We keep getting asked by rail vehicle builders for something that carries underframe assemblies through the hall and lifts them into place. I want a self-propelled scissor-lift platform that can drive in any direction and turn on the spot, steered by someone walking alongside with a remote. We'd build about five a year, each to order. Build cost has to stay under 90,000 euros, and nothing should need tooling that five a year can't pay for.

It carries and lifts 3,000 kg, with the load's centre up to 150 mm off to either side. We proof-test every one at 1.25 times the load. The table is 2,000 x 1,500 mm, to suit the fixtures customers already have. Its top must come down to 650 mm or lower and go up to at least 1,450 mm, within 40 seconds. The whole vehicle has to stay within 3.7 m by 1.7 m to get through the aisles, and weigh under 3 tonnes empty for our crane. Travel at 20 m/min or better, and creep at about 1 m/min for docking. The floors are indoor concrete with 2% ramps, and one wheel may find the floor 10 mm off from the other three. It must stay put on a ramp with the power off.

No cable or air line to the wall. Count on fifteen moves a shift, each 50 m with one full lift, then a charge overnight; customers' chargers are 48 V. If the power dies, one person must be able to raise or lower the load by hand, and we must be able to tow the vehicle away empty. People will step on the covers, so allow 1,000 N there. Fitters will work under the raised table. It needs a CE mark, with EN 1570-1 for the lifting table.

**Design reasoning**

**What the load asks**

I take 3,000 kg on the table, plus about 390 kg of table and half of some 360 kg of arms: 3,570 kg to raise. My empty-mass budget is 2,300 kg, but adding up the pieces gives about 2,630 kg without oil, so I use the heavier figure. Laden, a wheel then carries (3,000 + 2,630) x 9.81 / 4 = 13.8 kN.

**Low table, long vehicle**

Wheels and scissors both want the strips along the sides. If the wheels went under the table, the scissors would have to move inward, where the battery and tank belong. So I put the wheels in a housing at each end and the scissors in a 240 wide trough along each side. That costs length, which the 3.7 m limit allows, and leaves a well 840 wide in the middle.

One scissors in the centre would be cheaper, but a load 150 off would twist it with 29.4 kN x 0.15 m = 4.4 kN m, and it would split the well. Two scissors 1,250 apart take the same offset as a 62 to 38 share.

Two short stages could give the same rise, but with twice the pins and bushes, and a base half as long under a 2,000 table. I use one stage with arms of 1,800 between end pins, working from 13 to 54 degrees. The top is at 102 + 1,800 sin 13 + 68 = 575 when down and 1,626 when up. Down, the table's ribs clear the battery lid by 29.

**Lifting from 13 degrees**

Each cylinder shares the arm's foot pin and pushes the inner arm just above the centre pin. With the table down, the table rises 5.9 times as fast as the rods, so this position sets the bore. With the load 150 off, the worse side carries 21 kN and its cylinder 124 kN. On a 90 bore that is 195 bar, or about 220 with 13% for friction. The proof load, set in the middle, asks the same. The relief valve stands at 250 bar. An 80 bore would need 280 bar and fail.

At 250 bar a cylinder gives 159 kN. The foot pin takes this between the cylinder's eye and the arm's bushes: 79.5 kN x 56 mm on a 50 pin is about 360 MPa. That rules out S355, so the pins are 42CrMo4, hardened and ground, in bronze bushes.

The outer arm is a fork of two 12 mm S355 plates, boxed near its ends, and the inner box arm passes through it. Where the upper box stops, the fork is only 140 deep. With the table up and the load off centre, 17.4 kN on the upper roller gives 4.8 kN m there, or 60 MPa.

A torsion tube between the scissors would have to cross the well. Instead each cylinder has its own valve spool and a stroke sensor, and the controller stops the lift if they differ by 2 mm. Near the bottom that is 12 mm at the table.

**Any direction, on an uneven floor**

Four steered wheels would need four more drives and would have to swing round before each sideways correction. I choose mecanum wheels, 370 across, with seven rollers each at 45 degrees. They need all four wheels on the floor, and a stiff frame would lift one on a 10 mm error. So the rear housing rocks on an 80 pin, by 0.76 degrees each way; over the 1,240 track that takes up 16 mm. The front wheels then carry all the sideways tilt, and one of them sees 13.8 + 29.4 x 150 / 1,240 = 17.4 kN.

Each roller is a turned, knurled steel core with polyurethane cast on in a plain tube, then turned to its crown. That avoids a mould. The rollers run on needle bearings, and each comes out radially with two screws.

**One pump for wheels and lift**

Electric wheel motors would mean four controllers beside the lift's pump set. The cost limit decides for one 8 kW pump set that feeds everything. Each wheel has a 32 cm³ orbital motor and a 12:1 gearbox, giving 470 N m. A 2% ramp and 3% rolling drag ask 2.8 kN, or 128 N m a wheel. Without the gearbox the motor would creep at 0.9 rpm when docking; with it, at 10. Spring-applied brakes hold 840 N m at each wheel, where the ramp asks 51. The gearbox is rated at 1,000 N m. The axle runs in a spherical roller bearing on either side of the wheel.

Eight 6 V gel blocks make 48 V and 240 Ah. Fifteen moves of 2.5 minutes at the pump's full 205 A would draw 128 Ah, and the pump seldom needs that much.

**Making five a year**

Frame, arms, table and tank are welded from laser-cut plate, sawn hollow section and a few turned sleeves, with no castings and so no patterns. The sheet walls and lids are folded. Welding pulls bores out of line, so arm bores and bearing seats are finished afterwards. The foot and table lugs are bored first and welded on a dummy pin, and 0.25 of play covers the rest. Wheel discs are milled from 7075 plate. Cylinders, motors, braked gearboxes, valves, pumps and switchgear are bought.

Hoses to the rear wheels lie in baskets along the well, with cables in covered trays above them. The safety edges' cable climbs the left scissors in conduits on the arms' backs, clear of the gap between the arms.

**Putting together, and getting at it later**

The rear housing slides onto its pin first. Then come wheels and drives, valve bank, tank, pump, battery box and electrics. The finished scissors are lowered into their troughs and pinned from outside; the table goes on after them, and the lids last. Lids swing up on gas springs. A prop in each trough blocks the lower roller's pin for work under the table.

For a dead battery, a hand pump and two lowering levers stand under the front lid, outside the table's outline. Release screws on the brakes and bypass valves on the motors free the wheels for towing.

**Check against the brief**

- Load: for the cylinders, met by calculation at 150 off centre and with the proof load in the middle, about 220 of 250 bar. Pins, arms and frame wait for the sum named under CE. With the proof load 150 off centre it is missed: that would ask about 270 and open the relief valve, so the test must be centred. A question for the buyer: is that enough? If not, it takes a 100 bore, with 270 x 0.81 = 219 bar and 36 s a lift, but little room for the barrel in the inner arm.
- Table: met, 2,000 x 1,500 in outline. The deck sheet ends 5 inside that all round.
- Height: met, 575 and 1,626.
- Lift time: met by calculation, 292 of stroke at 10 mm/s, 29 s.
- Size: met, about 3,300 over the antenna and 1,524 over the axle plates.
- Mass: about 2,700 kg with oil, over my own budget but under 3 tonnes. To be weighed. Lifting eyes for the crane aren't in the model yet.
- Travel: 25 m/min by calculation. Smooth creeping at 1 m/min is to be tested.
- Remote: a radio receiver and a pendant socket are drawn; the hand-held transmitter has still to be chosen.
- Ramps and floor: met straight on, with 840 N m of brake at each wheel against 51. Crossed askew, a ramp's edge can set one wheel 0.02 x 1,108 = 22 off the other three, more than the 16 that the rear housing takes up. That is missed, and the 10 gap at the rock stops must grow to 14, or to 20 if the floor is 10 off there as well. Over a 2% crest some 14 stays clear under the bulkheads, the lowest part of the frame.
- A shift's work: 128 of 240 Ah for the pump, with the controls on top. To be tested.
- Charger: met for the 48 V. The buyer must tell us whether the customers' chargers suit gel blocks and refill them overnight through the 50 A fuse. The vehicle can't move while plugged in.
- By hand: to be tested. A full lift takes 310 double strokes at an estimated 220 N, or 260 on the heavier side's stroke with the load off centre, which is slow. Through one inlet the lighter side would rise first, so the hand pump has two plungers of 6 cm³ on its lever, one for each cylinder. Lowering takes 1.86 l from each cylinder at 1.5 l/min, 74 s. Through one shared regulator an off-centre load could lean on the way down, so each cylinder has its own, and its own lever, and whoever lowers the table can hold back the side that runs ahead. Both ways are to be tested with the load 150 off.
- Towing: an estimated 1.7 kN, to be tested. The frame still needs an eye to tow it by.
- Covers: met over the ribs, where one rib alone would see 1,000 N x 1,488 / 4 on 2,485 mm³, 150 MPa against 355 for S355. The bare 2.5 sheet between the outer rib and the lid's end is to be tested. Not shown for the battery lid, on which a fitter under the raised table may step: it is 2 sheet across 700, and needs ribs or a sum of its own.
- Work under the table: each prop takes up to 20 kN. To be proved under load.
- CE and EN 1570-1: missed until pins, arms and frame are worked out with the table's rear half loaded; the rest is to be assessed. Safety edges, hose-burst valves, corner stop buttons and props are there for it.
- Cost: not costed; it must be added up against the 90,000 euros before release. The single pump set, cut plate, bought drives and mould-free rollers serve it.

The weakest point is the roller tread. I estimate that it sinks 1.8 under 13.8 kN, but this rests on an assumed stiffness, so one roller must be tried, at the worst wheel's 17.4 kN, before 28 are made. The other is the table's rear overhang: fully up, the rollers stand only 143 behind the middle, so loads must not sit far back. Since someone will put one there, pins, arms and frame have to be worked out with the table's rear half loaded as EN 1570-1 asks. If they can't take it, the lift must stop nearer the 1,450 asked, where the rollers stand further back, and the props, which now catch at 1,508, must be redrawn to catch lower.

The model that follows still lifts to 1,626 and still has the 90 bore and the 10 gap at the rock stops. I won't release it until that gap has grown, the eyes for crane and towing are drawn, the cost is added up, the sum for the rear load is done and the buyer has answered on the proof load.

design.py (build123d, millimetres) builds the pieces and their assembly, and ends with product, the parts list, where each made piece names the folder of its shop programs. Its other words: bodies: what moves as one, the first standing still; joins: how the copies of a body hold; joints: a tree, each at 0 in the pose drawn; stops: copies that meet at the end of a range; loops: pins that close a linkage; couples: gears, screws, belts and cables; rolls: how it runs on the floor; cables: drawn only; order: each copy with the way it comes from, and how far; show: about six seconds of the product at work; along: threaded on before the wire is fixed; carries: the load of its use; yearly: how many are made in a year; spec: the ratings, loads, sizes and flows of such a product; drives: what moves each axis; tools: tool points with their payload. Part 1 of 5:

FILE: design.py
"""Omnidirectional 3 t transfer platform: four mecanum wheels and a hydraulic scissor table."""

from functools import cache
from itertools import pairwise
from math import acos, asin, atan, atan2, cos, degrees, dist, hypot, radians, sin, tan

from build123d import *


# ---------------------------------------------------------------- Sizes
# The front (+x) is the end with the fixed pivots; the right side is -y.
TABLE_L, TABLE_W = 2000, 1500
PAYLOAD = 3000
SIDES = (-1, 1)
CORNERS = ((1, -1), (1, 1), (-1, -1), (-1, 1))
PLAY, PIN_PLAY, PRESS, WELD_GAP = 0.5, 0.05, 0.08, 0.4

# Scissors. In an arm, u runs along it from the centre pin, v across it and w along the pins.
ARM, ANGLE = 900, 49
LOW, HIGH = 13, 54  # ends of travel
PIVOT_X, PIVOT_Z, SCISSOR_Y = 915, 102, 625
OUTER_W, OUTER_T, INNER_W, INNER_T, WEB_T, WEB_R, WEB_INSET = 194, 12, 140, 10, 6, 10, 4
OUTER_BACK, OUTER_BELLY, OUTER_ENDS = [(-720, 86), (0, 102), (780, 80)], [(-430, -48), (160, -168)], (45, 58)
INNER_BACK, INNER_BELLY, INNER_ENDS = [(-120, 91), (100, 135), (450, 107)], [(80, -85), (525, -82)], (57, 57)
HEAD_BOX, FOOT_BOX, FOOT_TOP = (-720, -435), (330, 760), (-10, -50)
INNER_BOX, ROD_WINDOW = (-835, 845), (80, 525)
ROD_PIN = (222, 25)
PIN_D, CENTRE_D, BOSS_D, CENTRE_BOSS_D, EYE_W = 50, 60, 85, 100, 70
BUSH_WALL, BUSH_L, FLANGE_T = 2.5, 50, 2.5  # wrapped bushes to ISO 3547
HEAD_D, HEAD_T, PIN_TAIL, PIN_PROUD, ROLLER_COLLAR = 60, 5, 9, 3, 76
PIN_CLIP, STUD_CLIP, CLIP_PLAY = (47, 2.15, 2), (23.9, 1.3, 1.2), 0.1  # groove's diameter and width, and the ring's thickness, to DIN 471
PIN_SHIM = (62, 2)  # rings to DIN 988, chosen at assembly for an arm that is up to 2 over or under its width
KEEPER, KEEPER_V, KEEPER_PITCH, CENTRE_PROUD = (130, 35, 8), -40, 90, 18
LOCK_LUG, LOCK_U, CLAMP_LUG, CLAMP_U, CLAMP_T, CLAMP_W = (65, 60, 25), -168, (40, 36, 10), 485, 16, 50
LOCK_HOLE, CLAMP_BOLT_V, CLAMP_CABLE_V = 13, 14, 27
CONDUIT, OUTER_CONDUIT, INNER_CONDUIT, EDGE_CABLE_D = (16, 1.5), (100, 600, (OUTER_W - OUTER_T) / 2), (310, 90, 48), 10  # tube; then for each, its first u, its length and its w
TRACK_ROLLER_D, TRACK, TRACK_X = 100, (800, 100, 12), -490
UPPER_TRACK_L, UPPER_TRACK_X = 880, -470
GUIDE_T, GUIDE_END, GUIDE_SLOT, GUIDE_CAP_H, GUIDE_GAP = 20, 30, 55.5, 20, 8  # the slot leaves 2.8 each way; plate thickness takes up to 0.9 and weld bow 1.5
PROP, PROP_AT, PROP_EYE, PROP_HOLDS, PROP_GAP = (40, 12), (-540, 170), 25, 48, 1  # it holds the arms at 48 degrees
STUD_D, STUD_L, STUD_BEVEL, PROP_PLAY, GRIP, GRIP_AT = 25, 16.5, 3, 0.4, (12, 35), 100
CAP_D, CAP_T, CAP_PCD, CAP_HOLE, CAP_POCKET = 100, 8, 80, 126, 102
LUG_W, LUG_T, LUG_R = 130, 25, 50
LUG_BORE = 50.2  # lugs and doublers are welded on a dummy pin, which keeps them in line to 0.2; the pivot pin has 0.25 of play in them
FOOT_LUG_TOP, CROSS_TAP = 45, 48  # from a foot pin's axis, up to the seat of its M12 cross screw and down to the thread's end
CROSS_HOLE, CROSS_AT = 12.5, LUG_T / 2 - PLAY  # from the pin's inner end
BARREL_D, BARREL_L, BORE_D, ROD_D, VALVE_AT, BREATHER_AT = 105, 595, 90, 50, 215, 515
BARREL_SEAMS, SEAM = (100, 161, 560), (2, 8)
PISTON_HOME, PISTON_L, STROKE_SOCKET, OVERRIDE = 205, 50, (135, 25), (0, 0, 58)

# Frame
HALF_W = TABLE_W / 2
WELL_X, RAIL_Z, RAIL_H, RAIL_T = 1015, 32, 180, 10
RAIL_TOP, BEAM_TOP = RAIL_Z + RAIL_H, 208
TROUGH_T, WELL_T, BEAM_Y, BEAM_W, BEAM_T = 8, 6, 500, 80, 5
DOUBLER_L, DOUBLER_H, DOUBLER_T = 165, 178, 15
PLATE_T, REAR_X, CROSS_T = 15, -995, 6
MEMBER, MEMBER_X = (60, 100, 4), 175
ROLLER_STOP_W, ROLLER_STOP_H, ROLLER_STOP_Z = 80, 60, 118
ROLLER_STOP_GAP = 3  # the table comes down on its cylinders, and on these stops only when they are out
ROCK_Z, ROCK_D, ROCK_SLEEVE_D, ROCK_L, ROCK_PROUD, ROCK_HEAD, ROCK_PITCH = 120, 80, 120, 350, 2, (100, 8), 40
ROCK_CAP, ROCK_STOP, ROCK_GAP, FRAME_SLEEVE_L = (110, 10), (30, 60, 35), 10, 100

# End housings
SKIRT_Z, WALL_T, WALL_R, WALL_Y, END_X = 24, 8, 12, 742, 1625
WALL_X = WELL_X + PLATE_T
CHAMFER = ((1458, WALL_Y), (END_X, 483))
END_WALL_Y, END_WALL_TOP, SIDE_TOP, SHOULDER_TOP, SHOULDER_X, CORNER_TOP = 400, 315, 295, 335, 1120, 476
CORNER_L, RELIEF_L, RELIEF_Z, LID_TAB = 270, 250, 45, (40, 30)
BULKHEAD_Y, BULKHEAD_Z, BULKHEAD_TOP, NOTCH = 762, 20, 410, (690, 520)
INNER_WALL = [(WALL_X, SKIRT_Z), (1590, SKIRT_Z), (1590, 120), (1360, 300), (1180, 300), (1165, 415), (1135, 415), (1130, 300), (WALL_X, RAIL_TOP)]
WEB_X, CROSS_WEB_T, FLOOR_T, DRAIN_D, DRAINS = 1345, 12, 8, 20, [(1060, -450), (1060, 450), (1375, -460)]
LID_Z, LID_T, LID_R, LID_X, LID_END, LID_SKIRT, LID_APRON, LIP, LIP_Y = 483, 2.5, 3, (1034, 1462), 1635, 343, 335, (1020, 458), 725
LID_APRON_Y, HINGE, EAR_R, SLOT_AT, SLOT = 485, (1050, 445), 20, (1480, 490), (95, 45)
LID_OPEN, STAY_FOOT, STAY_HEAD, STAY_LUG, STAY_PIN = 85, (1150, 400), (1420, 455), (30, 12), (8, 12)
LID_RIB, LID_RIB_X, LID_RIB_L = (40, 30, 2), (1105, 1290), 1488  # hollow sections from skirt to skirt, so that a person may step on the lid
STAY_RIB = (80, 14)  # spreads the lug's load into the lid
STAY_TUBE, STAY_ROD, STAY_EYE, STAY_NECK, STAY_PISTON = (18, 15, 185), 8, (16, 10), 22, 12  # gas spring 8/18
TRIM_WALL, TRIM_CROWN, TRIM_GRIP = 3, 4.5, 10
PANEL_HOLE, STOP_Z, LAMP_Z, CONTROL_S = 22.3, 425, 315, 15  # holes to IEC 60947-5-1
PANEL_T, PANEL_SPOT, CONTACT_BLOCK, CONTACT_AT = 4, 50, (30, 40, 44), 16  # such controls clamp 6 at most, so the wall is spot-faced inside

# Wheel units. z runs outward along the axle from the middle of the wheel; +x is down.
WHEEL_X, WHEEL_Y, WHEEL_R = 1235, 620, 185
ROLLERS, SLANT, ROLLER_R, ROLLER_END_R, ROLLER_HALF, TREAD_EDGE = 7, 45, 46, 25.5, 110, 2
CROWN_END = (33.5, 90)  # radius and place at which the crown leaves the wheel's circle and falls away, so that the tread's edge takes no load
ROLLER_AT = WHEEL_R - ROLLER_R
CORE_D, CORE_HALF, BOND = 39, ROLLER_HALF + 2, 0.05
NEEDLE, NEEDLE_PLAY, NEEDLE_PRESS, ROLLER_BORE, THRUST_WASHER = (25, 32, 30), 0.02, 0.03, 26, (25.1, 38, 1.5)
SEAT = CORE_HALF + THRUST_WASHER[2] + 0.3
ROLLER_PIN_HALF, FLAT_AT, SADDLE_SCREW_AT, SADDLE_TAP = 134, 116, 124, (11.5, 21)  # along a roller's axis; where the thread begins under it, and how deep
POCKETS = ((47, 70), (41, 95), (34.5, 107), (30.5, SEAT))
DISC_R, DISC_IN, DISC_OUT, DISC_EDGE, DISH_R, DISH = 173, 60, 108, 5, 120, 8
HUB_D, HUB_PILOT, HUB_NOSE_D, HUB_HALF, HUB_PCD, HUB_SCREW_Z, HUB_TAP = 140, 80, 63, 104, 116, 88, 26
DOWEL_D, DOWEL_DEPTH, DOWEL_ROOM = 10, 18, 13
AXLE_D, COLLAR_D, COLLAR_Z, AXLE_END, KEY, KEY_DEPTH, KEYWAY = 55, 70, -116, 134, (100, 16, 10), 6, 31.8  # key to DIN 6885
SHAFT_D, SHAFT_KEY, SHAFT_KEYWAY, SOCKET = 25, 8, 15.8, 58  # 25 keyed shaft of an orbital motor
SPLINES, SPLINE_D, SPLINE_MAJOR, SPLINE_W, SPLINE_L = 6, 28, 34, 7, 40  # 6 x 28 x 34 to ISO 14; the hub is H7, H10 and H11
SPLINE_PLAY = (0.03, 0.4, 0.07)  # what f7, a11 and d10 take off the shaft's root, crests and teeth
RUN_OUT, SHOULDER_GAP = (36, 6), 2  # the groove in which the broach ends, and the room between the axle's end and the gearbox's shoulder
OUTER_BEARING, INNER_BEARING = (50, 64, 90, 28), (60, 75, 110, 34)  # bore, inner ring, outside, width
OUTER_SEAT, INNER_SEAT, HUB_SEAT = OUTER_BEARING[0] + 0.025, INNER_BEARING[0] + 0.025, AXLE_D - 0.03  # m6, m6 and f6
AXLE_PLATE, AXLE_PLATE_T, AXLE_PLATE_R, AXLE_SPIGOT, AXLE_EYE = 160, 20, 6, 110, 80
CARRIER_D, CARRIER_FLANGE, CARRIER_T, CARRIER_PILOT, CARRIER_PCD = 130, 190, 23, 100, 162
SHIM_T = 2  # chosen at assembly, for 0.1 to 0.3 of end float between the welded walls
RATIO, GEARBOX_FLANGE_T, GEARBOX_D, GEARBOX_L, BRAKE_D, BRAKE_L = 12, 15, 140, 180, 135, 70  # the brake is the last part of the gearbox's length
JOURNAL_D, DRUM_D, PLANET_CARRIER, BRAKE_PACK = 48, 105, (-25, -70), (-120, -145)  # what turns inside the gearbox
MOTOR_L, MOTOR_FLANGE_T, MOTOR_PILOT, MOTOR_PITCH, GEROTOR = 130, 18, 82.55, 106.4, (60, -95, -115)  # SAE A
MOTOR_PORT, BRAKE_PORT, PORT_PITCH, PORT_TIP, ENCODER_L, ENCODER_PITCH = 55, 145, 40, 85, 35, 60
BYPASS_AT, BYPASS = 75, (12, 14)  # the towing valve's hexagon spindle: across flats, and height
TACHO_D, TACHO_FLAT, TACHO_L, ENCODER_HUB = 8, 3, 18, (20, 20)

# Table
DECK_T, DECK_LEDGE, EDGE_T, SIDE_H, END_H = 6, 5, 20, 116, 94
TABLE_BEAM, RIB, RIB_PITCH, RIBS = (60, 100, 5), (40, 60, 3), 330, 5
CARRIER, CARRIER_FLOOR, CARRIER_SLOT, EDGE_H = (20, 10), 4, (15, 3.5, 10), 24
SIDE_EDGE_L, SIDE_EDGE_X, END_EDGE_L, EDGE_CAP = 1920, -10, 1430, 25
SIDE_EDGE_SCREWS, END_EDGE_SCREWS = (-810, -270, 270, 810), (-620, 0, 620)
JUNCTION_X, JUNCTION_PITCH, JUNCTION_PAD = 790, 86, (106, 50, 10)

# What stands in the well and the housings
WELL_Z, BAY_Z = RAIL_Z + 2 * WELL_T, SKIRT_Z + FLOOR_T
BATTERY, BATTERY_X, BATTERY_T, BATTERY_R, BATTERY_LID_H = (1010, 700, 434), -390, 3, 4, 22
CELL, CELL_PITCH, POST_X, POST_H, GRID_Z, GRID_T, BATTERY_BOLTS = (311, 183, 358), (325, 215), 110, 16, 160, 4, (800, 654)
CELL_RING, CELL_PLAY = ((1, 0), (1, 1), (0, 1), (-1, 1), (-1, 0), (-1, -1), (0, -1), (1, -1)), 3
BATTERY_TAB, BATTERY_TAB_Z = (40, 50, 6), 385
HANDLE_Z, HANDLE_PITCH, OUTLET_Z, OUTLET_Y, OUTLET_D = 378, 80, 395, (205, 245), 22
PLUG_Z, PLUG_PITCH, PLUG_L, PLUG_T, HANDLE_T = 215, 40, 110, 33, 3
LOUVRE, LOUVRE_Z, LOUVRE_PITCH, STRING_FUSE = (60, 8), (60, 400), 90, (40, 90, 36)
TANK, TANK_X, TANK_T, TANK_FRONT_T, TANK_R = (412, 580, 383), 449, 3, 8, 4
RIM_T, RIM_W, TANK_LID_T, FILLER_AT = 15, 30, 6, (120, -225)
GASKET_T, GASKET_GAP, FOAM_T, FOAM_GAP = 3, 2.4, 4, 2.6  # free and squeezed
DUCT, DUCT_Z, DUCT_T = (70, 45, 175), 200, 2
SKID, SKID_X, SKID_PITCH, TANK_WINDOW = (50, 690, 10), 140, 650, (210, 560)
COVER_D, COVER_BORE, COVER_PCD, COVER_Z, COVER_RING_T, COVER_T = 350, 280, 320, 198, 12, 8
GAUGE_AT, GAUGE_PITCH, PORT_Y, PORT_Z, PORT_BOSS, G1, G1_PITCH = (-240, 303), 76, 235, (50, 337), (50, 20), 33.25, 2.309
FILTER_AT, FILTER_TOP, FILTER_PITCH, FILTER_BRACKET, FILTER_INLET = (770, 120), 35, 50, (150, 80, 8), -160
BANK_AT, BANK_BOLTS, BANK_FOOT, SECTION, BANK_PORT_X, BANK_TIP = (845, -190), (130, 306), 10, 48, 25, 132
PUMP_AT, PUMP_BOLTS, PUMP_FOOT, PUMP_Z, PUMP_PORTS = (1490, -230), (212, 200), 8, 100, (22, -28)
PUMP_TEE, PUMP_BRACKET, PUMP_BRACKET_AT, HAND_PUMP_Y, LOWERING_Y = (0, 35, 175), (60, 350, 10), (1340, -150), -120, 120
LEVER_FOOT, LEVER_BOLTS, LEVER_BLOCK, LEVER_HEAD, LEVER_EYE, LEVER_PIN, NIPPLE_L = (60, 110, 8), (40, 90), (56, 66), (52, 40), (32, 22), 12, 20
HAND_PUMP_H, HAND_LEVER, HAND_SWING, HAND_IN_Z, HAND_OUT_Z = 140, (20, 600), 60, 23, 53
LOWERING_H, LOWERING_LEVER, LOWERING_SWING, LOWERING_PITCH, LOWERING_Z, PULL_Z, LEVER_LANE = 88, (12, 130), 30, 20, 22, 60, 18
POWER_BOX, POWER_AT, POWER_ENTRY = (240, 400, 280), (1488, 275), (99, 223)
FUSE_AT, CONTACTOR_AT, CHOPPER_AT, ISOLATOR_AT, CHARGE_AT = (1430, 182), (1430, 375), (1540, 290), (1405, 182), (1565, 125)
FUSE, CONTACTOR, CHOPPER, FOOT_REACH, CHARGE_D, CHARGE_POLES = (70, 154, 50), (60, 80, 90), (114, 197, 72), 10, 40, [(0, -10, -35), (0, 10, -35)]
PILOT_D, PILOT_POLE = 6, (13, 0, -35)  # terminal of the charging socket's pilot switch
TRAY, TRAY_Y, TRAY_Z, TRAY_T, TRAY_COVER_H, TRAY_PITCH = (1800, 100, 55), 420, 300, 1, 12, 125
BASKET, BASKET_X, WIRE, MESH = (1600, 96, 80), -100, 4, 100
POSTS_X, POST_W, POST_T, COVER_SCREWS_X = (-790, 10, 810), 50, 6, (-815, 810)
SWITCH, SWITCH_Y, SWITCH_PAD, SWITCH_PITCH = (40, 26, 26), 535, (50, 30, 6), 20
SWITCH_LEAD = 34  # the arm's foot covers a sensor 3 before the end of its travel
BOX, BOX_X, BOX_T, BOX_BASE, BOX_BOLTS, BOX_LID_H, BOX_LID_PLAY = (210, 800, 280), -1503, 2, (220, 870, 6), (160, 840), 20, 1
ENTRY, ENTRY_AT, ENTRY_PITCH, HORN_Z = (150, 50), (300, 215), 20, 222
CONSOLE, CONSOLE_Z, CONSOLE_Y = (340, 90), 210, (-120, -40, 40, 120)  # antenna, pendant socket, reset button and key switch, in a window of the rear wall
CONVERTER_Y, RELAY_Y, EDGE_RELAY_Y, CONTROLLER_Y, BOARD_Y, RECEIVER_Y = 345, 236, 150, 20, -165, -325
CONVERTER, RELAY, EDGE_RELAY, CONTROLLER, RECEIVER = (150, 95, 45), (100, 112, 90), (100, 45, 90), (150, 206, 45), (150, 110, 65)
BOARD, BOARD_R, BOARD_HOLES, SPACER_H = (90, 140, 1.6), 3, [(40 * i, 65 * j) for i in SIDES for j in (-1, 0, 1)], 10
BOARD_OUT, BOARD_IN = [(30, 48 - 16 * k) for k in range(7)], [(-30, 40), (-30, -22), (30, 61)]  # sockets

PITCH = {3: 0.5, 4: 0.7, 5: 0.8, 6: 1, 8: 1.25, 10: 1.5, 12: 1.75, 16: 2}
CLEAR = {3: 3.4, 4: 4.5, 5: 5.5, 6: 6.6, 8: 9, 10: 11, 12: 13.5}
SUNK_HEAD, VENT = 8.96, 6.5  # countersink for ISO 10642 M4
UP = (Align.CENTER, Align.CENTER, Align.MIN)
DOWN = (Align.CENTER, Align.CENTER, Align.MAX)


def rod_pin(angle):
    """The rod pin, seen from the fixed pivot, with the arms at this angle."""
    return Vector(-ARM, 0).rotate(Axis.Z, -angle) + Vector(*ROD_PIN).rotate(Axis.Z, angle)


def roller_x(angle):
    return PIVOT_X - 2 * ARM * cos(radians(angle))


RISE = ARM * sin(radians(ANGLE))
CENTRE_X, CENTRE_Z, TOP_Z = (PIVOT_X + roller_x(ANGLE)) / 2, PIVOT_Z + RISE, PIVOT_Z + 2 * RISE
LUG_H = TRACK_ROLLER_D / 2 + TRACK[2]
DECK_Z = TOP_Z + LUG_H
SHUT, OPEN, FULL = (rod_pin(a).length for a in (LOW, ANGLE, HIGH))
STROKE = FULL - SHUT
CAP_Y = HALF_W - RAIL_T
PIVOT_PIN_L = CAP_Y - BEAM_Y - 2 * PLAY
BEAM_IN, BAY_Y = BEAM_Y - BEAM_W, BEAM_Y - PLATE_T
WELL_L = WELL_X - REAR_X
WALL_Z, INNER_WALL_Z = WALL_Y - WHEEL_Y, BAY_Y - WHEEL_Y
SHIM_Z = INNER_WALL_Z - SHIM_T
GEARBOX_Z = SHIM_Z - CARRIER_T
MOTOR_Z = GEARBOX_Z - GEARBOX_L
AXLE_IN = COLLAR_Z - INNER_BEARING[3]
ROCK_X = -WELL_X + ROCK_PROUD
ROCK_PIN_L = FRAME_SLEEVE_L + ROCK_L + 2 * (FLANGE_T + PLAY)
TANK_Z, TANK_FRONT = WELL_Z + SKID[2], TANK_X + TANK[0] / 2
ROLLER_STOP_L = round(roller_x(LOW) - TRACK_ROLLER_D / 2 - ROLLER_STOP_GAP - REAR_X)


# ---------------------------------------------------------------- Shared features
def upright(x, y, z, angle=0):
    """A place whose XY plane stands along the vehicle, with Z toward the right side."""
    return Pos(x, y, z) * Rot(90, 0, 0) * Rot(0, 0, angle)


def across(x, y=0, z=0):
    """A place whose XY plane stands across the vehicle, with Z toward the front."""
    return Pos(x, y, z) * Plane.YZ.location


def grid(pitch):
    return [(i * pitch[0] / 2, j * pitch[1] / 2) for i in SIDES for j in SIDES]


def circle(d, count, start=0):
    return [(d / 2 * cos(radians(start + 360 * k / count)), d / 2 * sin(radians(start + 360 * k / count))) for k in range(count)]


def both_faces(place, w):
    """Two places that look outward, w from the middle."""
    return [place * Pos(0, 0, w), place * Rot(180, 0, 0) * Pos(0, 0, w)]


def folded(points, t, r):
    """Section of a sheet that lies to the left of the line through points, bent with inside radius r."""
    line = [Vector(*p) for p in points]
    ways = [(b - a).normalized() for a, b in pairwise(line)]
    left = [Vector(-way.Y, way.X) for way in ways]
    mitres = [left[0], *((a + b) / (1 + a.dot(b)) for a, b in pairwise(left)), left[-1]]
    other = [p + m * t for p, m in zip(line, mitres)]
    turns = [a.cross(b).Z > 0 for a, b in pairwise(ways)]
    with BuildSketch() as section:
        with BuildLine():
            if turns:
                FilletPolyline(*line, radius=[r + t * turn for turn in turns])
                FilletPolyline(*other, radius=[r + t * (not turn) for turn in turns])
            else:
                Line(*line)
                Line(*other)
            Line(line[0], other[0])
            Line(line[-1], other[-1])
        make_face()
    return section.sketch


def trough(width, height, t, r):
    """Section of a U that stands on y = 0; with a negative height it hangs from there."""
    way = 1 if height > 0 else -1
    return folded([(-way * width / 2, height), (-way * width / 2, 0), (way * width / 2, 0), (way * width / 2, height)], t, r)


def turned(*profile, mode=Mode.ADD):
    """Adds the body that a half section of (diameter, z) points gives about Z."""
    with BuildSketch(Plane.XZ) as half:
        Polygon(*[(d / 2, z) for d, z in profile], align=None)
    revolve(half.sketch, Axis.Z, mode=mode)


def rod(d, z0, z1, at=(0, 0), mode=Mode.ADD):
    with Locations((*at, min(z0, z1))):
        Cylinder(d / 2, abs(z1 - z0), align=UP, mode=mode)


def holes(d, points):
    with Locations(*points):
        Hole(d / 2)


def tapped(d, depth, places):
    """Blind threads, drilled three pitches deeper."""
    with Locations(*places):
        Cylinder(d / 2, depth, align=DOWN, mode=Mode.SUBTRACT)
        Cylinder((d - PITCH[d]) / 2, depth + 3 * PITCH[d], align=DOWN, mode=Mode.SUBTRACT)


def nipple(place, d, length):
    """A hose adaptor: hexagon and spigot."""
    with BuildSketch(Plane(place)) as hexagon:
        RegularPolygon(0.7 * d, 6, major_radius=False)
    extrude(hexagon.sketch, length / 3)
    with Locations(place):
        Cylinder(d / 2 + 1, length, align=UP)


def flat(size, *drilling):
    """A rectangular plate on z = 0, with (diameter, places) for each set of holes."""
    with BuildPart() as plate:
        Box(*size, align=UP)
        for d, points in drilling:
            holes(d, points)
    return plate.part


def box_tube(section, length, drilling=()):
    """Rectangular hollow section along X, with a vent hole."""
    w, h, t = section
    with BuildPart() as tube:
        with BuildSketch(Plane.YZ):
            RectangleRounded(w, h, 1.5 * t)
            RectangleRounded(w - 2 * t, h - 2 * t, 0.5 * t, mode=Mode.SUBTRACT)
        extrude(amount=length / 2, both=True)
        rod(VENT, -h / 2, 0, at=(length / 2 - 100, 0), mode=Mode.SUBTRACT)
        for d, place, depth in drilling:
            with Locations(place):
                Cylinder(d / 2, depth, align=DOWN, mode=Mode.SUBTRACT)
    return tube.part


def sleeve(outside, bore, length):
    with BuildPart() as ring:
        h = length / 2
        turned((bore + 2, -h), (outside - 1, -h), (outside, 0.5 - h), (outside, h - 0.5), (outside - 1, h), (bore + 2, h), (bore, h - 1), (bore, 1 - h))
    return ring.part


def bush(bore):
    """Flanged bush; z = 0 is the face that it is pressed against."""
    seat = bore + 2 * BUSH_WALL
    rim, end = seat + (10 if bore < 70 else 15), FLANGE_T - BUSH_L
    with BuildPart() as ring:
        turned((bore + 1, end), (seat - 1, end), (seat + PRESS, end + 1), (seat + PRESS, 0), (rim, 0), (rim, FLANGE_T),
               (bore + 1, FLANGE_T), (bore, FLANGE_T - 0.5), (bore, end + 0.5))
    return ring.part


def pan(length, width, depth, t):
    """A lid with four turned-down edges; its top is z = 0."""
    corner = 2 * t
    with BuildPart() as lid:
        extrude(Plane.XZ * trough(length, -depth, t, t), width / 2 - corner, both=True)
        extrude(Plane.YZ * trough(width, -depth, t, t), length / 2 - corner, both=True)
    return lid.part


# ---------------------------------------------------------------- Frame
@cache
def make_outer_rail():
    return flat((WELL_L, RAIL_H, RAIL_T), (CAP_HOLE, [(PIVOT_X - WELL_X + WELL_L / 2, PIVOT_Z - RAIL_Z - RAIL_H / 2)]))


@cache
def make_rail_doubler():
    with BuildPart() as doubler:
        with BuildSketch():
            x0, x1, z0, z1 = WELL_X - PIVOT_X - DOUBLER_L, WELL_X - PIVOT_X, -LUG_H, DOUBLER_H - LUG_H
            Polygon((x0, z0), (x1, z0), (x1, z1), (x0 + 15, z1), (x0, z1 - 15), align=None)
        extrude(amount=DOUBLER_T / 2, both=True)
        holes(LUG_BORE, [(0, 0)])
        holes(4, circle(CAP_PCD, 4))
    return doubler.part


@cache
def make_trough_floor():
    return flat((WELL_L, CAP_Y - BEAM_Y, TROUGH_T))


@cache
def make_inner_rail():
    return box_tube((BEAM_W, RAIL_H, BEAM_T), WELL_L)


@cache
def make_cross_tube():
    return box_tube((BEAM_W, RAIL_H, CROSS_T), 2 * BEAM_IN, [(ROCK_SLEEVE_D + WELD_GAP, upright(0, -BEAM_W / 2, ROCK_Z - BEAM_TOP + RAIL_H / 2), BEAM_W)])


@cache
def make_cross_member():
    return box_tube(MEMBER, 2 * BEAM_IN)


@cache
def make_rear_plate():
    return flat((2 * HALF_W, RAIL_H, PLATE_T), (ROCK_SLEEVE_D + WELD_GAP, [(0, ROCK_Z - RAIL_Z - RAIL_H / 2)]))


def shifted(points, by):
    return [(x + by[0], y + by[1]) for x, y in points]


WELL_BOLTS = [*shifted(grid(BATTERY_BOLTS), (BATTERY_X, 0)), *shifted(grid((2 * SKID_X, SKID_PITCH)), (TANK_X, 0)), *shifted(grid(BANK_BOLTS), BANK_AT)]


@cache
def make_well_floor():
    with BuildPart() as floor:
        with Locations((REAR_X + BEAM_W, 0)):
            Box(WELL_L - BEAM_W, 2 * BEAM_IN, WELL_T, align=(Align.MIN, Align.CENTER, Align.MIN))
        with BuildSketch():  # between the tank's skids the floor carries nothing, and air reaches the tank's bottom
            with Locations((TANK_X, 0)):
                RectangleRounded(*TANK_WINDOW, 30)
        extrude(amount=WELL_T, mode=Mode.SUBTRACT)
        holes(6, WELL_BOLTS)
    return floor.part


@cache
def make_track():
    return flat(TRACK)


@cache
def make_upper_track():
    """Spans from the table's beam to its side plate, so that the roller's load doesn't pass through the deck sheet."""
    return flat((UPPER_TRACK_L, HALF_W - EDGE_T - BEAM_Y, TRACK[2]))


GUIDE_X = round((roller_x(LOW) + roller_x(HIGH)) / 2)
GUIDE_RUN = round(roller_x(HIGH) - roller_x(LOW)) + PIN_D + 10
GUIDE_SCREWS = [(s * (GUIDE_RUN + GUIDE_END) / 2, 0) for s in SIDES]


def guide_bar(base):
    """With its cap, the slot that keeps a roller's pin captive; the pin runs along y = 0, base above the foot."""
    with BuildPart() as guide:
        with BuildSketch():
            with Locations((0, -base)):
                Rectangle(GUIDE_RUN + 2 * GUIDE_END, base + GUIDE_SLOT / 2, align=(Align.CENTER, Align.MIN))
            with Locations((0, -GUIDE_SLOT / 2)):
                RectangleRounded(GUIDE_RUN, 2 * GUIDE_SLOT, 10, align=(Align.CENTER, Align.MIN), mode=Mode.SUBTRACT)
        extrude(amount=GUIDE_T / 2, both=True)
        tapped(10, 18, [Pos(x, GUIDE_SLOT / 2) * Rot(-90, 0, 0) for x, _ in GUIDE_SCREWS])
    return guide.part


@cache
def make_guide():
    return guide_bar(LUG_H)


@cache
def make_upper_guide():
    return guide_bar(TRACK_ROLLER_D / 2)


@cache
def make_guide_cap():
    return flat((GUIDE_RUN + 2 * GUIDE_END, GUIDE_T, GUIDE_CAP_H), (CLEAR[10], GUIDE_SCREWS))


# A maintenance prop lies inside each side rail. Swung over to the front, it catches the tail of the lower pin as the table is let down.
# Either way its grip rests on the guide's cap. Each prop takes 2.5 kN from the empty table and 16 kN with the rated load
PROP_REACH = Vector(roller_x(PROP_HOLDS), PIVOT_Z) - Vector(*PROP_AT)
PROP_DIP = degrees(atan2(-PROP_REACH.Y, PROP_REACH.X))
GRIP_DIP = degrees(asin((PROP_AT[1] - PIVOT_Z - GUIDE_SLOT / 2 - GUIDE_CAP_H - GRIP[0] / 2) / GRIP_AT))
PROP_SWING = 180 + 2 * GRIP_DIP
GRIP_HOLE = circle(2 * GRIP_AT, 1, PROP_DIP - GRIP_DIP)[0]


@cache
def make_prop():
    """Along X from its eye to the seat for the pin."""
    (w, t), length = PROP, PROP_REACH.length
    with BuildPart() as prop:
        with BuildSketch():
            Rectangle(length - PIN_D / 2 + 7, w, align=(Align.MIN, Align.CENTER))
            Circle(PROP_EYE)
            with Locations(GRIP_HOLE):
                Circle(GRIP[0] + 2)
            with Locations((length, 0)):
                Circle(PIN_D / 2 + PLAY, mode=Mode.SUBTRACT)
        extrude(amount=t / 2, both=True)
        holes(STUD_D + PROP_PLAY, [(0, 0)])
        holes(GRIP[0], [GRIP_HOLE])
    return prop.part


STUD_GROOVE = PROP_GAP + PROP[1] + CLIP_PLAY


@cache
def make_prop_stud():
    """Stands on the rail's inner face, z = 0; the bevel takes the weld."""
    neck, width, _ = STUD_CLIP
    with BuildPart() as stud:
        turned((0, 0), (STUD_D - 2 * STUD_BEVEL, 0), (STUD_D, STUD_BEVEL), (STUD_D, STUD_GROOVE), (neck, STUD_GROOVE), (neck, STUD_GROOVE + width),
               (STUD_D, STUD_GROOVE + width), (STUD_D, STUD_L - 0.5), (STUD_D - 1, STUD_L), (0, STUD_L))
    return stud.part


@cache
def make_roller_stop():
    return flat((ROLLER_STOP_L, ROLLER_STOP_W, ROLLER_STOP_H))


@cache
def make_pivot_lug():
    with BuildPart() as lug:
        with BuildSketch():
            with BuildLine():
                left, right = (-LUG_W / 2, -LUG_H), (LUG_W / 2, -LUG_H)
                a, b = touch(left, 0, LUG_R, -1), touch(right, 0, LUG_R, 1)
                Polyline(a, left, right, b)
                ThreePointArc(b, (0, LUG_R), a)
            make_face()
        extrude(amount=LUG_T / 2, both=True)
        holes(LUG_BORE, [(0, 0)])
    return lug.part


@cache
def make_foot_lug():
    """Its cross screw keeps the foot pin still, so that arm and cylinder turn on their bushes. Their 510 N m of friction shear it with 120 MPa."""
    upward = Rot(-90, 0, 0)
    with BuildPart() as lug:
        add(make_pivot_lug())
        with Locations((0, FOOT_LUG_TOP)):
            Box(LUG_W, LUG_R, LUG_T, align=(Align.CENTER, Align.MIN, Align.CENTER), mode=Mode.SUBTRACT)
        with Locations(upward):
            rod(CROSS_HOLE, 0, FOOT_LUG_TOP, mode=Mode.SUBTRACT)
        tapped(12, CROSS_TAP, [upward])
    return lug.part


@cache
def make_switch_pad():
    return flat(SWITCH_PAD, (4, [(s * SWITCH_PITCH / 2, 0) for s in SIDES]))


@cache
def make_tray_post():
    with BuildPart() as post:
        back = TRAY[1] / 2 + POST_T
        extrude(Plane.YZ * folded([(back, BEAM_TOP - TRAY_Z), (back, 0), (-TRAY[1] / 2, 0)], POST_T, 8), POST_W / 2, both=True)
        holes(6, [(0, 0)])
    return post.part


# ---------------------------------------------------------------- Rocking rear axle
@cache
def make_frame_sleeve():
    return sleeve(ROCK_SLEEVE_D, ROCK_D, FRAME_SLEEVE_L)


@cache
def make_rock_sleeve():
    return sleeve(ROCK_SLEEVE_D, ROCK_D + 2 * BUSH_WALL, ROCK_L)


@cache
def make_rock_bush():
    return bush(ROCK_D)


@cache
def make_rock_pin():
    head_d, head_t = ROCK_HEAD
    seat, run = ROCK_D + PRESS, ROCK_D - PIN_PLAY
    with BuildPart() as pin:
        turned((0, -ROCK_PIN_L), (run - 4, -ROCK_PIN_L), (run, 2 - ROCK_PIN_L), (run, -FRAME_SLEEVE_L), (seat, -FRAME_SLEEVE_L), (seat, 0),
               (head_d, 0), (head_d, head_t - 1), (head_d - 2, head_t), (0, head_t))
        tapped(12, 24, [Pos(s * ROCK_PITCH / 2, 0, -ROCK_PIN_L) * Rot(180, 0, 0) for s in SIDES])
    return pin.part


@cache
def make_rock_cap():
    with BuildPart() as cap:
        rod(ROCK_CAP[0], 0, ROCK_CAP[1])
        holes(CLEAR[12], [(s * ROCK_PITCH / 2, 0) for s in SIDES])
    return cap.part


@cache
def make_rock_stop():
    return flat(ROCK_STOP)


# ---------------------------------------------------------------- End housings
def corner_place(hand):
    """The middle of a front corner's outer face, at floor level: X along it, Y up, Z outward."""
    (x0, y0), (x1, y1) = CHAMFER
    out = Vector(y0 - y1, hand * (x1 - x0)).normalized()
    return Plane(((x0 + x1) / 2, hand * (y0 + y1) / 2, 0), x_dir=Vector(0, 0, 1).cross(out), z_dir=out).location


@cache
def make_bulkhead():
    with BuildPart() as plate:
        with BuildSketch():
            Polygon((0, BULKHEAD_Z), (BULKHEAD_Y, BULKHEAD_Z), (BULKHEAD_Y, BULKHEAD_TOP), (NOTCH[0], BULKHEAD_TOP), (NOTCH[1], RAIL_TOP), (0, RAIL_TOP), align=None)
            mirror(about=Plane.YZ)
        extrude(amount=PLATE_T)
        holes(ROCK_SLEEVE_D + WELD_GAP, [(0, ROCK_Z)])
    return plate.part


@cache
def wall_blank():
    corner = Plane(corner_place(1))
    side = Plane.XZ.offset(-WALL_Y)
    with BuildPart() as wall:
        extrude(Pos(0, 0, SKIRT_Z) * folded([(END_X, END_WALL_Y), CHAMFER[1], CHAMFER[0], (WALL_X, WALL_Y)], WALL_T, WALL_R), SIDE_TOP - SKIRT_Z, dir=(0, 0, 1))
        with BuildSketch(side):
            Polygon((WALL_X, SIDE_TOP), (SHOULDER_X + 10, SIDE_TOP), (SHOULDER_X, SHOULDER_TOP), (HINGE[0] + EAR_R, SHOULDER_TOP),
                    (HINGE[0] + EAR_R, HINGE[1]), (WALL_X, HINGE[1]), align=None)
            with Locations(HINGE):
                Circle(EAR_R)
        extrude(amount=WALL_T)
        with BuildSketch(corner):
            with Locations((0, SIDE_TOP)):
                Rectangle(CORNER_L, CORNER_TOP - SIDE_TOP, align=(Align.CENTER, Align.MIN))
        extrude(amount=-WALL_T)
        with Locations((END_X, END_WALL_Y, SIDE_TOP)):
            Box(WALL_T, 70, END_WALL_TOP - SIDE_TOP, align=(Align.MAX, Align.MIN, Align.MIN))
        with BuildSketch(corner):
            with Locations((0, SKIRT_Z)):
                Trapezoid(RELIEF_L + 20, RELIEF_Z - SKIRT_Z, 55, align=(Align.CENTER, Align.MIN))
            with Locations((CONTROL_S, STOP_Z), (CONTROL_S, LAMP_Z)):
                Circle(PANEL_HOLE / 2)
        extrude(amount=-WALL_T, mode=Mode.SUBTRACT)
        with BuildSketch(side):
            with Locations((WHEEL_X, WHEEL_R)):
                Circle((AXLE_SPIGOT + WELD_GAP) / 2)
            with Locations(HINGE):
                Circle(5)
        extrude(amount=WALL_T, mode=Mode.SUBTRACT)
    return wall.part


@cache
def make_housing_wall_a():
    with BuildPart() as wall:
        add(wall_blank())
        with BuildSketch(Plane(corner_place(1)).offset(-PANEL_T)):
            with Locations((CONTROL_S, STOP_Z), (CONTROL_S, LAMP_Z)):
                Circle(PANEL_SPOT / 2)
        extrude(amount=-WALL_T, mode=Mode.SUBTRACT)
    return wall.part


@cache
def make_housing_wall_b():
    with BuildPart() as wall:
        mirror(make_housing_wall_a(), about=Plane.XZ)
    return wall.part


@cache
def make_end_wall():
    """y = 0 is the floor; the tab on its top edge backs the lid's apron."""
    with BuildPart() as wall:
        with BuildSketch():
            with Locations((0, SKIRT_Z)):
                Rectangle(2 * END_WALL_Y, END_WALL_TOP - SKIRT_Z, align=(Align.CENTER, Align.MIN))
            with Locations((0, END_WALL_TOP)):
                Rectangle(*LID_TAB, align=(Align.CENTER, Align.MIN))
        extrude(amount=WALL_T)
    return wall.part


@cache
def make_rear_wall():
    with BuildPart() as wall:
        add(make_end_wall())
        with BuildSketch():
            with Locations((0, BAY_Z + BOX_BASE[2] + CONSOLE_Z)):
                RectangleRounded(*CONSOLE, 20)
        extrude(amount=WALL_T, mode=Mode.SUBTRACT)
    return wall.part


@cache
def make_inner_wall():
    with BuildPart() as wall:
        with BuildSketch():
            Polygon(*INNER_WALL, align=None)
        extrude(amount=PLATE_T / 2, both=True)
        holes(CARRIER_D, [(WHEEL_X, WHEEL_R)])
        holes(12, shifted(circle(CARRIER_PCD, 4, 45), (WHEEL_X, WHEEL_R)))
        holes(6, [STAY_FOOT])
    return wall.part


@cache
def make_cross_web():
    return flat((2 * BAY_Y, RAIL_TOP - BAY_Z, CROSS_WEB_T), (ROCK_SLEEVE_D + WELD_GAP, [(0, ROCK_Z - (RAIL_TOP + BAY_Z) / 2)]))


def feet(size, at=(0, 0), along_y=True):
    """The two fixing holes of a switchgear unit."""
    return [(at[0], at[1] + s * (size[1] / 2 + FOOT_REACH)) if along_y else (at[0] + s * (size[0] / 2 + FOOT_REACH), at[1]) for s in SIDES]


GEAR_SCREWS = [*feet(FUSE, FUSE_AT), *feet(CONTACTOR, CONTACTOR_AT), *feet(CHOPPER, CHOPPER_AT)]


def bay_floor(*drilling):
    end = END_X - WALL_T
    with BuildPart() as floor:
        with BuildSketch():
            Polygon((WALL_X, -BAY_Y), (end - 25, -BAY_Y), (end, 25 - BAY_Y), (end, BAY_Y - 25), (end - 25, BAY_Y), (WALL_X, BAY_Y), align=None)
        extrude(amount=FLOOR_T)
        holes(DRAIN_D, DRAINS)
        for d, points in drilling:
            holes(d, points)
    return floor.part


@cache
def make_front_floor():
    return bay_floor((8, shifted(grid(PUMP_BOLTS), PUMP_AT)), (6, GEAR_SCREWS))


@cache
def make_rear_floor():
    return bay_floor((6, shifted(grid(BOX_BOLTS), (-BOX_X, 0))))


@cache
def make_axle_plate():
    face, seat = WALL_Z + AXLE_PLATE_T, OUTER_BEARING[2]
    with BuildPart() as plate:
        with BuildSketch(Plane.XY.offset(WALL_Z)):
            RectangleRounded(AXLE_PLATE, AXLE_PLATE, AXLE_PLATE_R)
        extrude(amount=AXLE_PLATE_T)
        rod(AXLE_SPIGOT, HUB_HALF, WALL_Z)
        rod(AXLE_EYE, HUB_HALF, face, mode=Mode.SUBTRACT)
        rod(seat, HUB_HALF, HUB_HALF + OUTER_BEARING[3], mode=Mode.SUBTRACT)
        chamfer(plate.faces().sort_by(Axis.Z)[0].inner_wires()[0].edges(), 1)
    return plate.part


@cache
def make_lid():
    bend = LID_R + LID_T
    with BuildPart() as lid:
        extrude(Plane.YZ.offset(LID_X[0]) * Pos(0, LID_Z) * trough(2 * HALF_W, LID_SKIRT - LID_Z, LID_T, LID_R), LID_X[1] - LID_X[0], dir=(1, 0, 0))
        with BuildSketch(Plane.XY.offset(LID_Z)):
            Polygon((LID_X[1], bend - HALF_W), (LID_END - bend, -LID_APRON_Y), (LID_END - bend, LID_APRON_Y), (LID_X[1], HALF_W - bend), align=None)
        extrude(amount=-LID_T)
        extrude(Plane.XZ * folded([(LID_END, LID_APRON), (LID_END, LID_Z), (LID_X[1], LID_Z)], LID_T, LID_R), LID_APRON_Y, both=True)
        extrude(Plane.XZ * folded([(LID_X[1], LID_Z), (LIP[0], LID_Z), LIP], LID_T, LID_R), LIP_Y, both=True)
        with BuildSketch(Plane.XY.offset(LID_Z)):
            with Locations(*[(SLOT_AT[0], s * SLOT_AT[1]) for s in SIDES]):
                SlotOverall(*SLOT)
        extrude(amount=-LID_T, mode=Mode.SUBTRACT)
        with Locations(upright(HINGE[0], 0, HINGE[1])):
            Cylinder(6.15, 2 * HALF_W, mode=Mode.SUBTRACT)
    return lid.part


@cache
def make_lid_rib():
    return box_tube(LID_RIB, LID_RIB_L)


def edge_trim(outer, edge, inner, sheet):
    """Clip-on rubber trim between the lines outer and inner, slit for a sheet whose edge is the line edge."""
    with BuildPart() as trim:
        with BuildSketch():
            Polygon(*outer, *inner[::-1], align=None)
        extrude(amount=sheet / 2 + TRIM_WALL, both=True)
        with BuildSketch():
            Polygon(*edge, *inner[::-1], align=None)
        extrude(amount=sheet / 2, both=True, mode=Mode.SUBTRACT)
    return trim.part


TRIM_STEPS = (TRIM_CROWN, 0, -TRIM_GRIP)
TRIM_TOP = LID_Z - 7


@cache
def make_skirt_trim():
    return edge_trim(*[[(LID_X[0], LID_SKIRT - k), (LID_X[1] + k, LID_SKIRT - k), (LID_X[1] + k, TRIM_TOP)] for k in TRIM_STEPS], LID_T)


@cache
def make_apron_trim():
    return edge_trim(*[[(-LID_APRON_Y - k, TRIM_TOP), (-LID_APRON_Y - k, LID_APRON - k), (LID_APRON_Y + k, LID_APRON - k), (LID_APRON_Y + k, TRIM_TOP)] for k in TRIM_STEPS], LID_T)


@cache
def make_corner_trim():
    return edge_trim(*[[(CORNER_L / 2, CORNER_TOP + k), (-CORNER_L / 2, CORNER_TOP + k)] for k in TRIM_STEPS], WALL_T)


@cache
def make_shoulder_screw(d, length):
    """ISO 7379; z = 0 is the face that the shoulder seats on."""
    size, reach, head, height = {8: (6, 11, 13, 5.5), 12: (10, 16, 18, 9)}[d]
    top = length + height
    with BuildPart() as screw:
        turned((0, -reach), (size, -reach), (size, 0), (d, 0), (d, length), (head, length), (head, top - 1), (head - 2, top), (0, top))
        socket(d / 2, top, 0.55 * height)
    return screw.part


@cache
def make_stay_lug():
    (w, t), top = STAY_LUG, LID_Z - LID_T - STAY_HEAD[1]
    with BuildPart() as lug:
        with BuildSketch():
            Rectangle(w, top, align=(Align.CENTER, Align.MIN))
            Circle(w / 2)
            with Locations((0, top)):
                Rectangle(*STAY_RIB, align=(Align.MAX, Align.MAX))
        extrude(amount=t / 2, both=True)
        holes(6, [(0, 0)])
    return lug.part


STAY_SHUT = dist(STAY_FOOT, STAY_HEAD)
STAY_OPEN = (Vector(*HINGE) + (Vector(*STAY_HEAD) - Vector(*HINGE)).rotate(Axis.Z, LID_OPEN) - Vector(*STAY_FOOT)).length
STAY_GLAND = STAY_NECK + STAY_TUBE[2] - STAY_PISTON


def stay_eye():
    Cylinder(STAY_EYE[0] / 2, STAY_EYE[1])
    Cylinder((STAY_PIN[0] + 0.1) / 2, STAY_EYE[1], mode=Mode.SUBTRACT)


@cache
def make_gas_spring_tube():
    """Along -X from its eye."""
    d, bore, length = STAY_TUBE
    with BuildPart() as tube:
        with Locations(across(0)):
            rod(STAY_ROD, -STAY_NECK, -6)
            rod(d, -STAY_NECK - length, -STAY_NECK)
            rod(bore, -STAY_GLAND, -STAY_NECK - 4, mode=Mode.SUBTRACT)
            rod(STAY_ROD + 0.1, -STAY_NECK - length, -STAY_GLAND, mode=Mode.SUBTRACT)
        stay_eye()
    return tube.part


@cache
def make_gas_spring_rod():
    """Along X from its eye; its piston meets the gland when the lid is open."""
    piston = STAY_OPEN - STAY_GLAND
    with BuildPart() as plunger:
        with Locations(across(0)):
            rod(STAY_ROD, 6, piston)
            rod(STAY_TUBE[1] - 0.1, piston, piston + STAY_PISTON)
        stay_eye()
    return plunger.part


@cache
def make_stop_button():
    with BuildPart() as button:
        turned((0, -24), (19, -24), (20, -22), (20, -20), (19, -20), (19, -CONTACT_AT), (22, -CONTACT_AT), (22, 1), (30, 1), (30, 14), (24, 14), (24, 24), (40, 26), (40, 33), (30, 38), (0, 39))
    return button.part


@cache
def make_contact_block():
    """Snaps onto the button's tail."""
    with BuildPart() as block:
        with Locations((0, 0, -CONTACT_AT)):
            Box(*CONTACT_BLOCK, align=DOWN)
        turned((0, -24), (20, -24), (20, -20), (19, -20), (19, -CONTACT_AT), (0, -CONTACT_AT), mode=Mode.SUBTRACT)
    return block.part


@cache
def make_stop_label():
    with BuildPart() as label:
        turned((PANEL_HOLE, 0), (80, 0), (80, 1), (PANEL_HOLE, 1))
    return label.part


@cache
def make_lamp_base():
    with BuildPart() as base:
        turned((0, -35), (16, -35), (16, -24), (22, -24), (22, 0), (58, 0), (58, 20), (0, 20))
    return base.part


@cache
def make_lamp_dome():
    with BuildPart() as dome:
        rod(54, 20, 55)
        fillet(dome.edges().sort_by(Axis.Z)[-1], 20)
    return dome.part


@cache
def make_panel_nut(d=22):
    with BuildPart() as nut:
        with BuildSketch():
            RegularPolygon(d / 2 + 4, 6, major_radius=False)
            Circle(d / 2, mode=Mode.SUBTRACT)
        extrude(amount=6)
    return nut.part

# ---------------------------------------------------------------- Mecanum wheel and its drive
def roller_places(hand):
    return [Rot(0, 0, 360 * k / ROLLERS) * Pos(ROLLER_AT, 0, 0) * Rot(-hand * SLANT, 0, 0) for k in range(ROLLERS)]


HUB_SCREWS, DOWEL_AT = circle(HUB_PCD, 4, 45), (-HUB_PCD / 2, 0)


def saddle_screw(place, s=1):
    """On the flat at one end of a roller's pin, looking away from the axle."""
    return place * across(0, 0, s * SADDLE_SCREW_AT)


@cache
def make_wheel_disc_a():
    """The pins lie in open saddles, which the floor's load presses them into; under load the rim still clears the floor by 10."""
    with BuildPart() as disc:
        turned((HUB_PILOT + 2, DISC_IN), (2 * DISC_R, DISC_IN), (2 * DISC_R, DISC_OUT - DISC_EDGE), (2 * (DISC_R - DISC_EDGE), DISC_OUT), (2 * DISH_R, DISC_OUT),
               (2 * DISH_R, DISC_OUT - DISH), (HUB_PILOT, DISC_OUT - DISH), (HUB_PILOT, DISC_IN + 1))
        with Locations(*[(*p, DISC_OUT) for p in HUB_SCREWS]):
            CounterBoreHole(CLEAR[12] / 2, 10, DISC_OUT - HUB_SCREW_Z)
        rod(DOWEL_D, DISC_IN, DISC_IN + DOWEL_ROOM, at=DOWEL_AT, mode=Mode.SUBTRACT)
        for place in roller_places(1):
            for r, depth in (*POCKETS, (NEEDLE[0] / 2, 2 * SEAT)):
                with BuildSketch(Plane(place)):
                    SlotCenterPoint((ROLLER_R, 0), (0, 0), 2 * r)
                extrude(amount=depth, mode=Mode.SUBTRACT)
            tapped(8, SADDLE_TAP[1], [saddle_screw(place) * Pos(0, 0, -SADDLE_TAP[0])])
    return disc.part


@cache
def make_wheel_disc_b():
    with BuildPart() as disc:
        mirror(make_wheel_disc_a(), about=Plane.XZ)
    return disc.part


@cache
def make_roller_core():
    """Knurled under the tread, which keys it both ways; the bare noses centre the core while the tread is cast on."""
    seat, floor = NEEDLE[1] - NEEDLE_PRESS, CORE_HALF - NEEDLE[2] - 1
    half = [(CORE_D, CORE_HALF - 0.5), (CORE_D - 1, CORE_HALF), (seat + 1, CORE_HALF), (seat, CORE_HALF - 0.5), (seat, floor), (ROLLER_BORE, floor)]
    with BuildPart() as core:
        turned(*half, *[(d, -z) for d, z in half[::-1]])
    return core.part


@cache
def make_roller_tyre():
    """26 thick in the middle, and 10 where the next roller takes over, 9 short of the edge. A laden wheel's 13.8 kN sink it by 1.8: 7% in the middle and 11% at most,
    13% with the load 200 off centre. The edge of the bond stays unloaded, and the core's nose 5 clear of the floor."""
    bore, (r, z) = CORE_D / 2 + BOND, CROWN_END
    with BuildPart() as tyre:
        with BuildSketch(Plane.XZ) as half:
            with BuildLine():
                crown = ThreePointArc((r, -z), (ROLLER_R, 0), (r, z))
                top = TangentArc(crown @ 1, (ROLLER_END_R, ROLLER_HALF), tangent=crown % 1)
                bottom = TangentArc(crown @ 0, (ROLLER_END_R, -ROLLER_HALF), tangent=-(crown % 0))
                Polyline(top @ 1, (bore, ROLLER_HALF), (bore, -ROLLER_HALF), bottom @ 1)
            make_face()
            fillet(half.vertices().group_by(Axis.X)[1], TREAD_EDGE)
        revolve(axis=Axis.Z)
    return tyre.part


@cache
def make_needle_bearing():
    bore, seat, depth = NEEDLE
    with BuildPart() as bearing:
        turned((bore, -depth), (seat - 1, -depth), (seat, 0.5 - depth), (seat, 0), (bore, 0))
    return bearing.part


def roller_pin_blank():
    d, half = NEEDLE[0] - NEEDLE_PLAY, ROLLER_PIN_HALF
    with BuildPart() as blank:
        turned((0, -half), (d - 2, -half), (d, 1 - half), (d, half - 1), (d - 2, half), (0, half))
    return blank.part


@cache
def make_roller_pin():
    """Each end is cut to half its thickness, and screwed down into its saddle."""
    d, half = NEEDLE[0], ROLLER_PIN_HALF
    with BuildPart() as pin:
        add(roller_pin_blank())
        with Locations(*[(0, 0, s * half) for s in SIDES]):
            Box(d, d + 1, 2 * (half - FLAT_AT), align=(Align.MIN, Align.CENTER, Align.CENTER), mode=Mode.SUBTRACT)
        holes(CLEAR[8], [saddle_screw(Location(), s) for s in SIDES])
    return pin.part


@cache
def make_hub():
    pilot = HUB_PILOT - PIN_PLAY
    half = [(HUB_D, DISC_IN - 1), (HUB_D - 2, DISC_IN), (pilot, DISC_IN), (pilot, DISC_OUT - DISH - 1), (pilot - 2, DISC_OUT - DISH), (HUB_NOSE_D, DISC_OUT - DISH),
            (HUB_NOSE_D, HUB_HALF), (AXLE_D + 1, HUB_HALF), (AXLE_D, HUB_HALF - 0.5)]
    with BuildPart() as hub:
        turned(*half, *[(d, -z) for d, z in half[::-1]])
        for face in both_faces(Location(), DISC_IN):
            tapped(12, HUB_TAP, [face * Pos(*p) for p in HUB_SCREWS])
            with Locations(face):
                rod(DOWEL_D, -DOWEL_DEPTH, 0, at=DOWEL_AT, mode=Mode.SUBTRACT)
        Box(KEYWAY, KEY[1], 2 * HUB_HALF, align=(Align.MIN, Align.CENTER, Align.CENTER), mode=Mode.SUBTRACT)
    return hub.part


KEY_PLACE = Pos(AXLE_D / 2 - KEY_DEPTH, 0, 0) * Rot(0, 90, 0)


SPLINE_END = AXLE_IN + SPLINE_L
SOCKET_FLOOR = SPLINE_END + RUN_OUT[1]


def spline(root, crest, width):
    """Section of a straight-sided spline."""
    with BuildSketch() as section:
        with PolarLocations(0, SPLINES):
            Rectangle(crest, width, align=(Align.MIN, Align.CENTER))
        Circle(crest / 2, mode=Mode.INTERSECT)
        Circle(root / 2)
    return section.sketch


def axle_blank():
    outer, inner, seat = OUTER_SEAT, INNER_SEAT, HUB_SEAT
    with BuildPart() as blank:
        turned((0, SOCKET_FLOOR), (SPLINE_D, SOCKET_FLOOR), (SPLINE_D, AXLE_IN + 1), (SPLINE_D + 2, AXLE_IN), (inner - 2, AXLE_IN), (inner, AXLE_IN + 1), (inner, COLLAR_Z),
               (COLLAR_D, COLLAR_Z), (COLLAR_D, -HUB_HALF), (seat, -HUB_HALF), (seat, HUB_HALF - 2), (seat - 2, HUB_HALF - 1), (outer, HUB_HALF - 1),
               (outer, AXLE_END - 1), (outer - 2, AXLE_END), (8, AXLE_END), (0, AXLE_END - 4))
    return blank.part


@cache
def make_axle():
    with BuildPart() as axle:
        add(axle_blank())
        rod(RUN_OUT[0], SPLINE_END, SOCKET_FLOOR, mode=Mode.SUBTRACT)
        extrude(Pos(0, 0, AXLE_IN) * spline(SPLINE_D, SPLINE_MAJOR, SPLINE_W), SPLINE_L, mode=Mode.SUBTRACT)
        with BuildSketch(Plane(KEY_PLACE)):
            SlotOverall(KEY[0], KEY[1])
        extrude(amount=KEY[2], mode=Mode.SUBTRACT)
    return axle.part


@cache
def make_hub_key():
    with BuildPart() as key:
        with BuildSketch():
            SlotOverall(KEY[0], KEY[1])
        extrude(amount=KEY[2])
    return key.part


@cache
def make_bearing_ring(size, outer):
    bore, split, outside, width = size
    with BuildPart() as ring:
        if outer:
            turned((split + 0.2, 1), (outside - 10, 1), (outside - 10, 0), (outside, 0), (outside, width), (outside - 10, width), (outside - 10, width - 1), (split + 0.2, width - 1))
        else:
            turned((bore, 0), (split, 0), (split, width), (bore, width))
    return ring.part


CARRIER_SCREWS = circle(CARRIER_PCD, 4, 45)


@cache
def make_bearing_housing():
    pilot, seat = CARRIER_D - 0.1, INNER_BEARING[2]
    with BuildPart() as housing:
        turned((CARRIER_PILOT + 2, GEARBOX_Z), (CARRIER_FLANGE - 2, GEARBOX_Z), (CARRIER_FLANGE, GEARBOX_Z + 1), (CARRIER_FLANGE, SHIM_Z), (pilot, SHIM_Z),
               (pilot, COLLAR_Z - 1), (pilot - 2, COLLAR_Z), (seat + 2, COLLAR_Z), (seat, COLLAR_Z - 1), (seat, AXLE_IN), (CARRIER_PILOT, AXLE_IN), (CARRIER_PILOT, GEARBOX_Z + 1))
        holes(CLEAR[12], CARRIER_SCREWS)
    return housing.part


@cache
def make_axle_shim():
    with BuildPart() as shim:
        rod(CARRIER_FLANGE, 0, SHIM_T)
        holes(CARRIER_D + 1, [(0, 0)])
        holes(CLEAR[12], CARRIER_SCREWS)
    return shim.part


MOTOR_SCREWS = [(0, s * MOTOR_PITCH / 2) for s in SIDES]
ENCODER_SCREWS = [(0, s * ENCODER_PITCH / 2) for s in SIDES]


def keyed_shaft(z0, z1):
    rod(SHAFT_D - 0.02, z0, z1)
    with Locations((0, 0, z0 + 10)):
        Box(SHAFT_KEYWAY - 0.3, SHAFT_KEY - 0.02, z1 - z0 - 14, align=(Align.MIN, Align.CENTER, Align.MIN))


@cache
def make_gearbox_case():
    brake = BRAKE_L - GEARBOX_L
    with BuildPart() as case:
        turned((JOURNAL_D, 6), (CARRIER_PILOT - 0.05, 6), (CARRIER_PILOT - 0.05, 0), (CARRIER_FLANGE, 0), (CARRIER_FLANGE, -GEARBOX_FLANGE_T), (GEARBOX_D, -GEARBOX_FLANGE_T),
               (GEARBOX_D, brake), (BRAKE_D, brake), (BRAKE_D, -GEARBOX_L), (MOTOR_PILOT, -GEARBOX_L), (MOTOR_PILOT, 8 - GEARBOX_L), (JOURNAL_D, 8 - GEARBOX_L))
        for z0, z1 in (PLANET_CARRIER, BRAKE_PACK):
            rod(DRUM_D, z0, z1, mode=Mode.SUBTRACT)
        holes(CLEAR[12], CARRIER_SCREWS)
        for at in MOTOR_SCREWS:
            rod(12, -GEARBOX_L, 24 - GEARBOX_L, at=at, mode=Mode.SUBTRACT)
        nipple(Pos(2 - BRAKE_D / 2, 0, -BRAKE_PORT) * Rot(0, -90, 0), 10, PORT_TIP + 2 - BRAKE_D / 2)
    return case.part
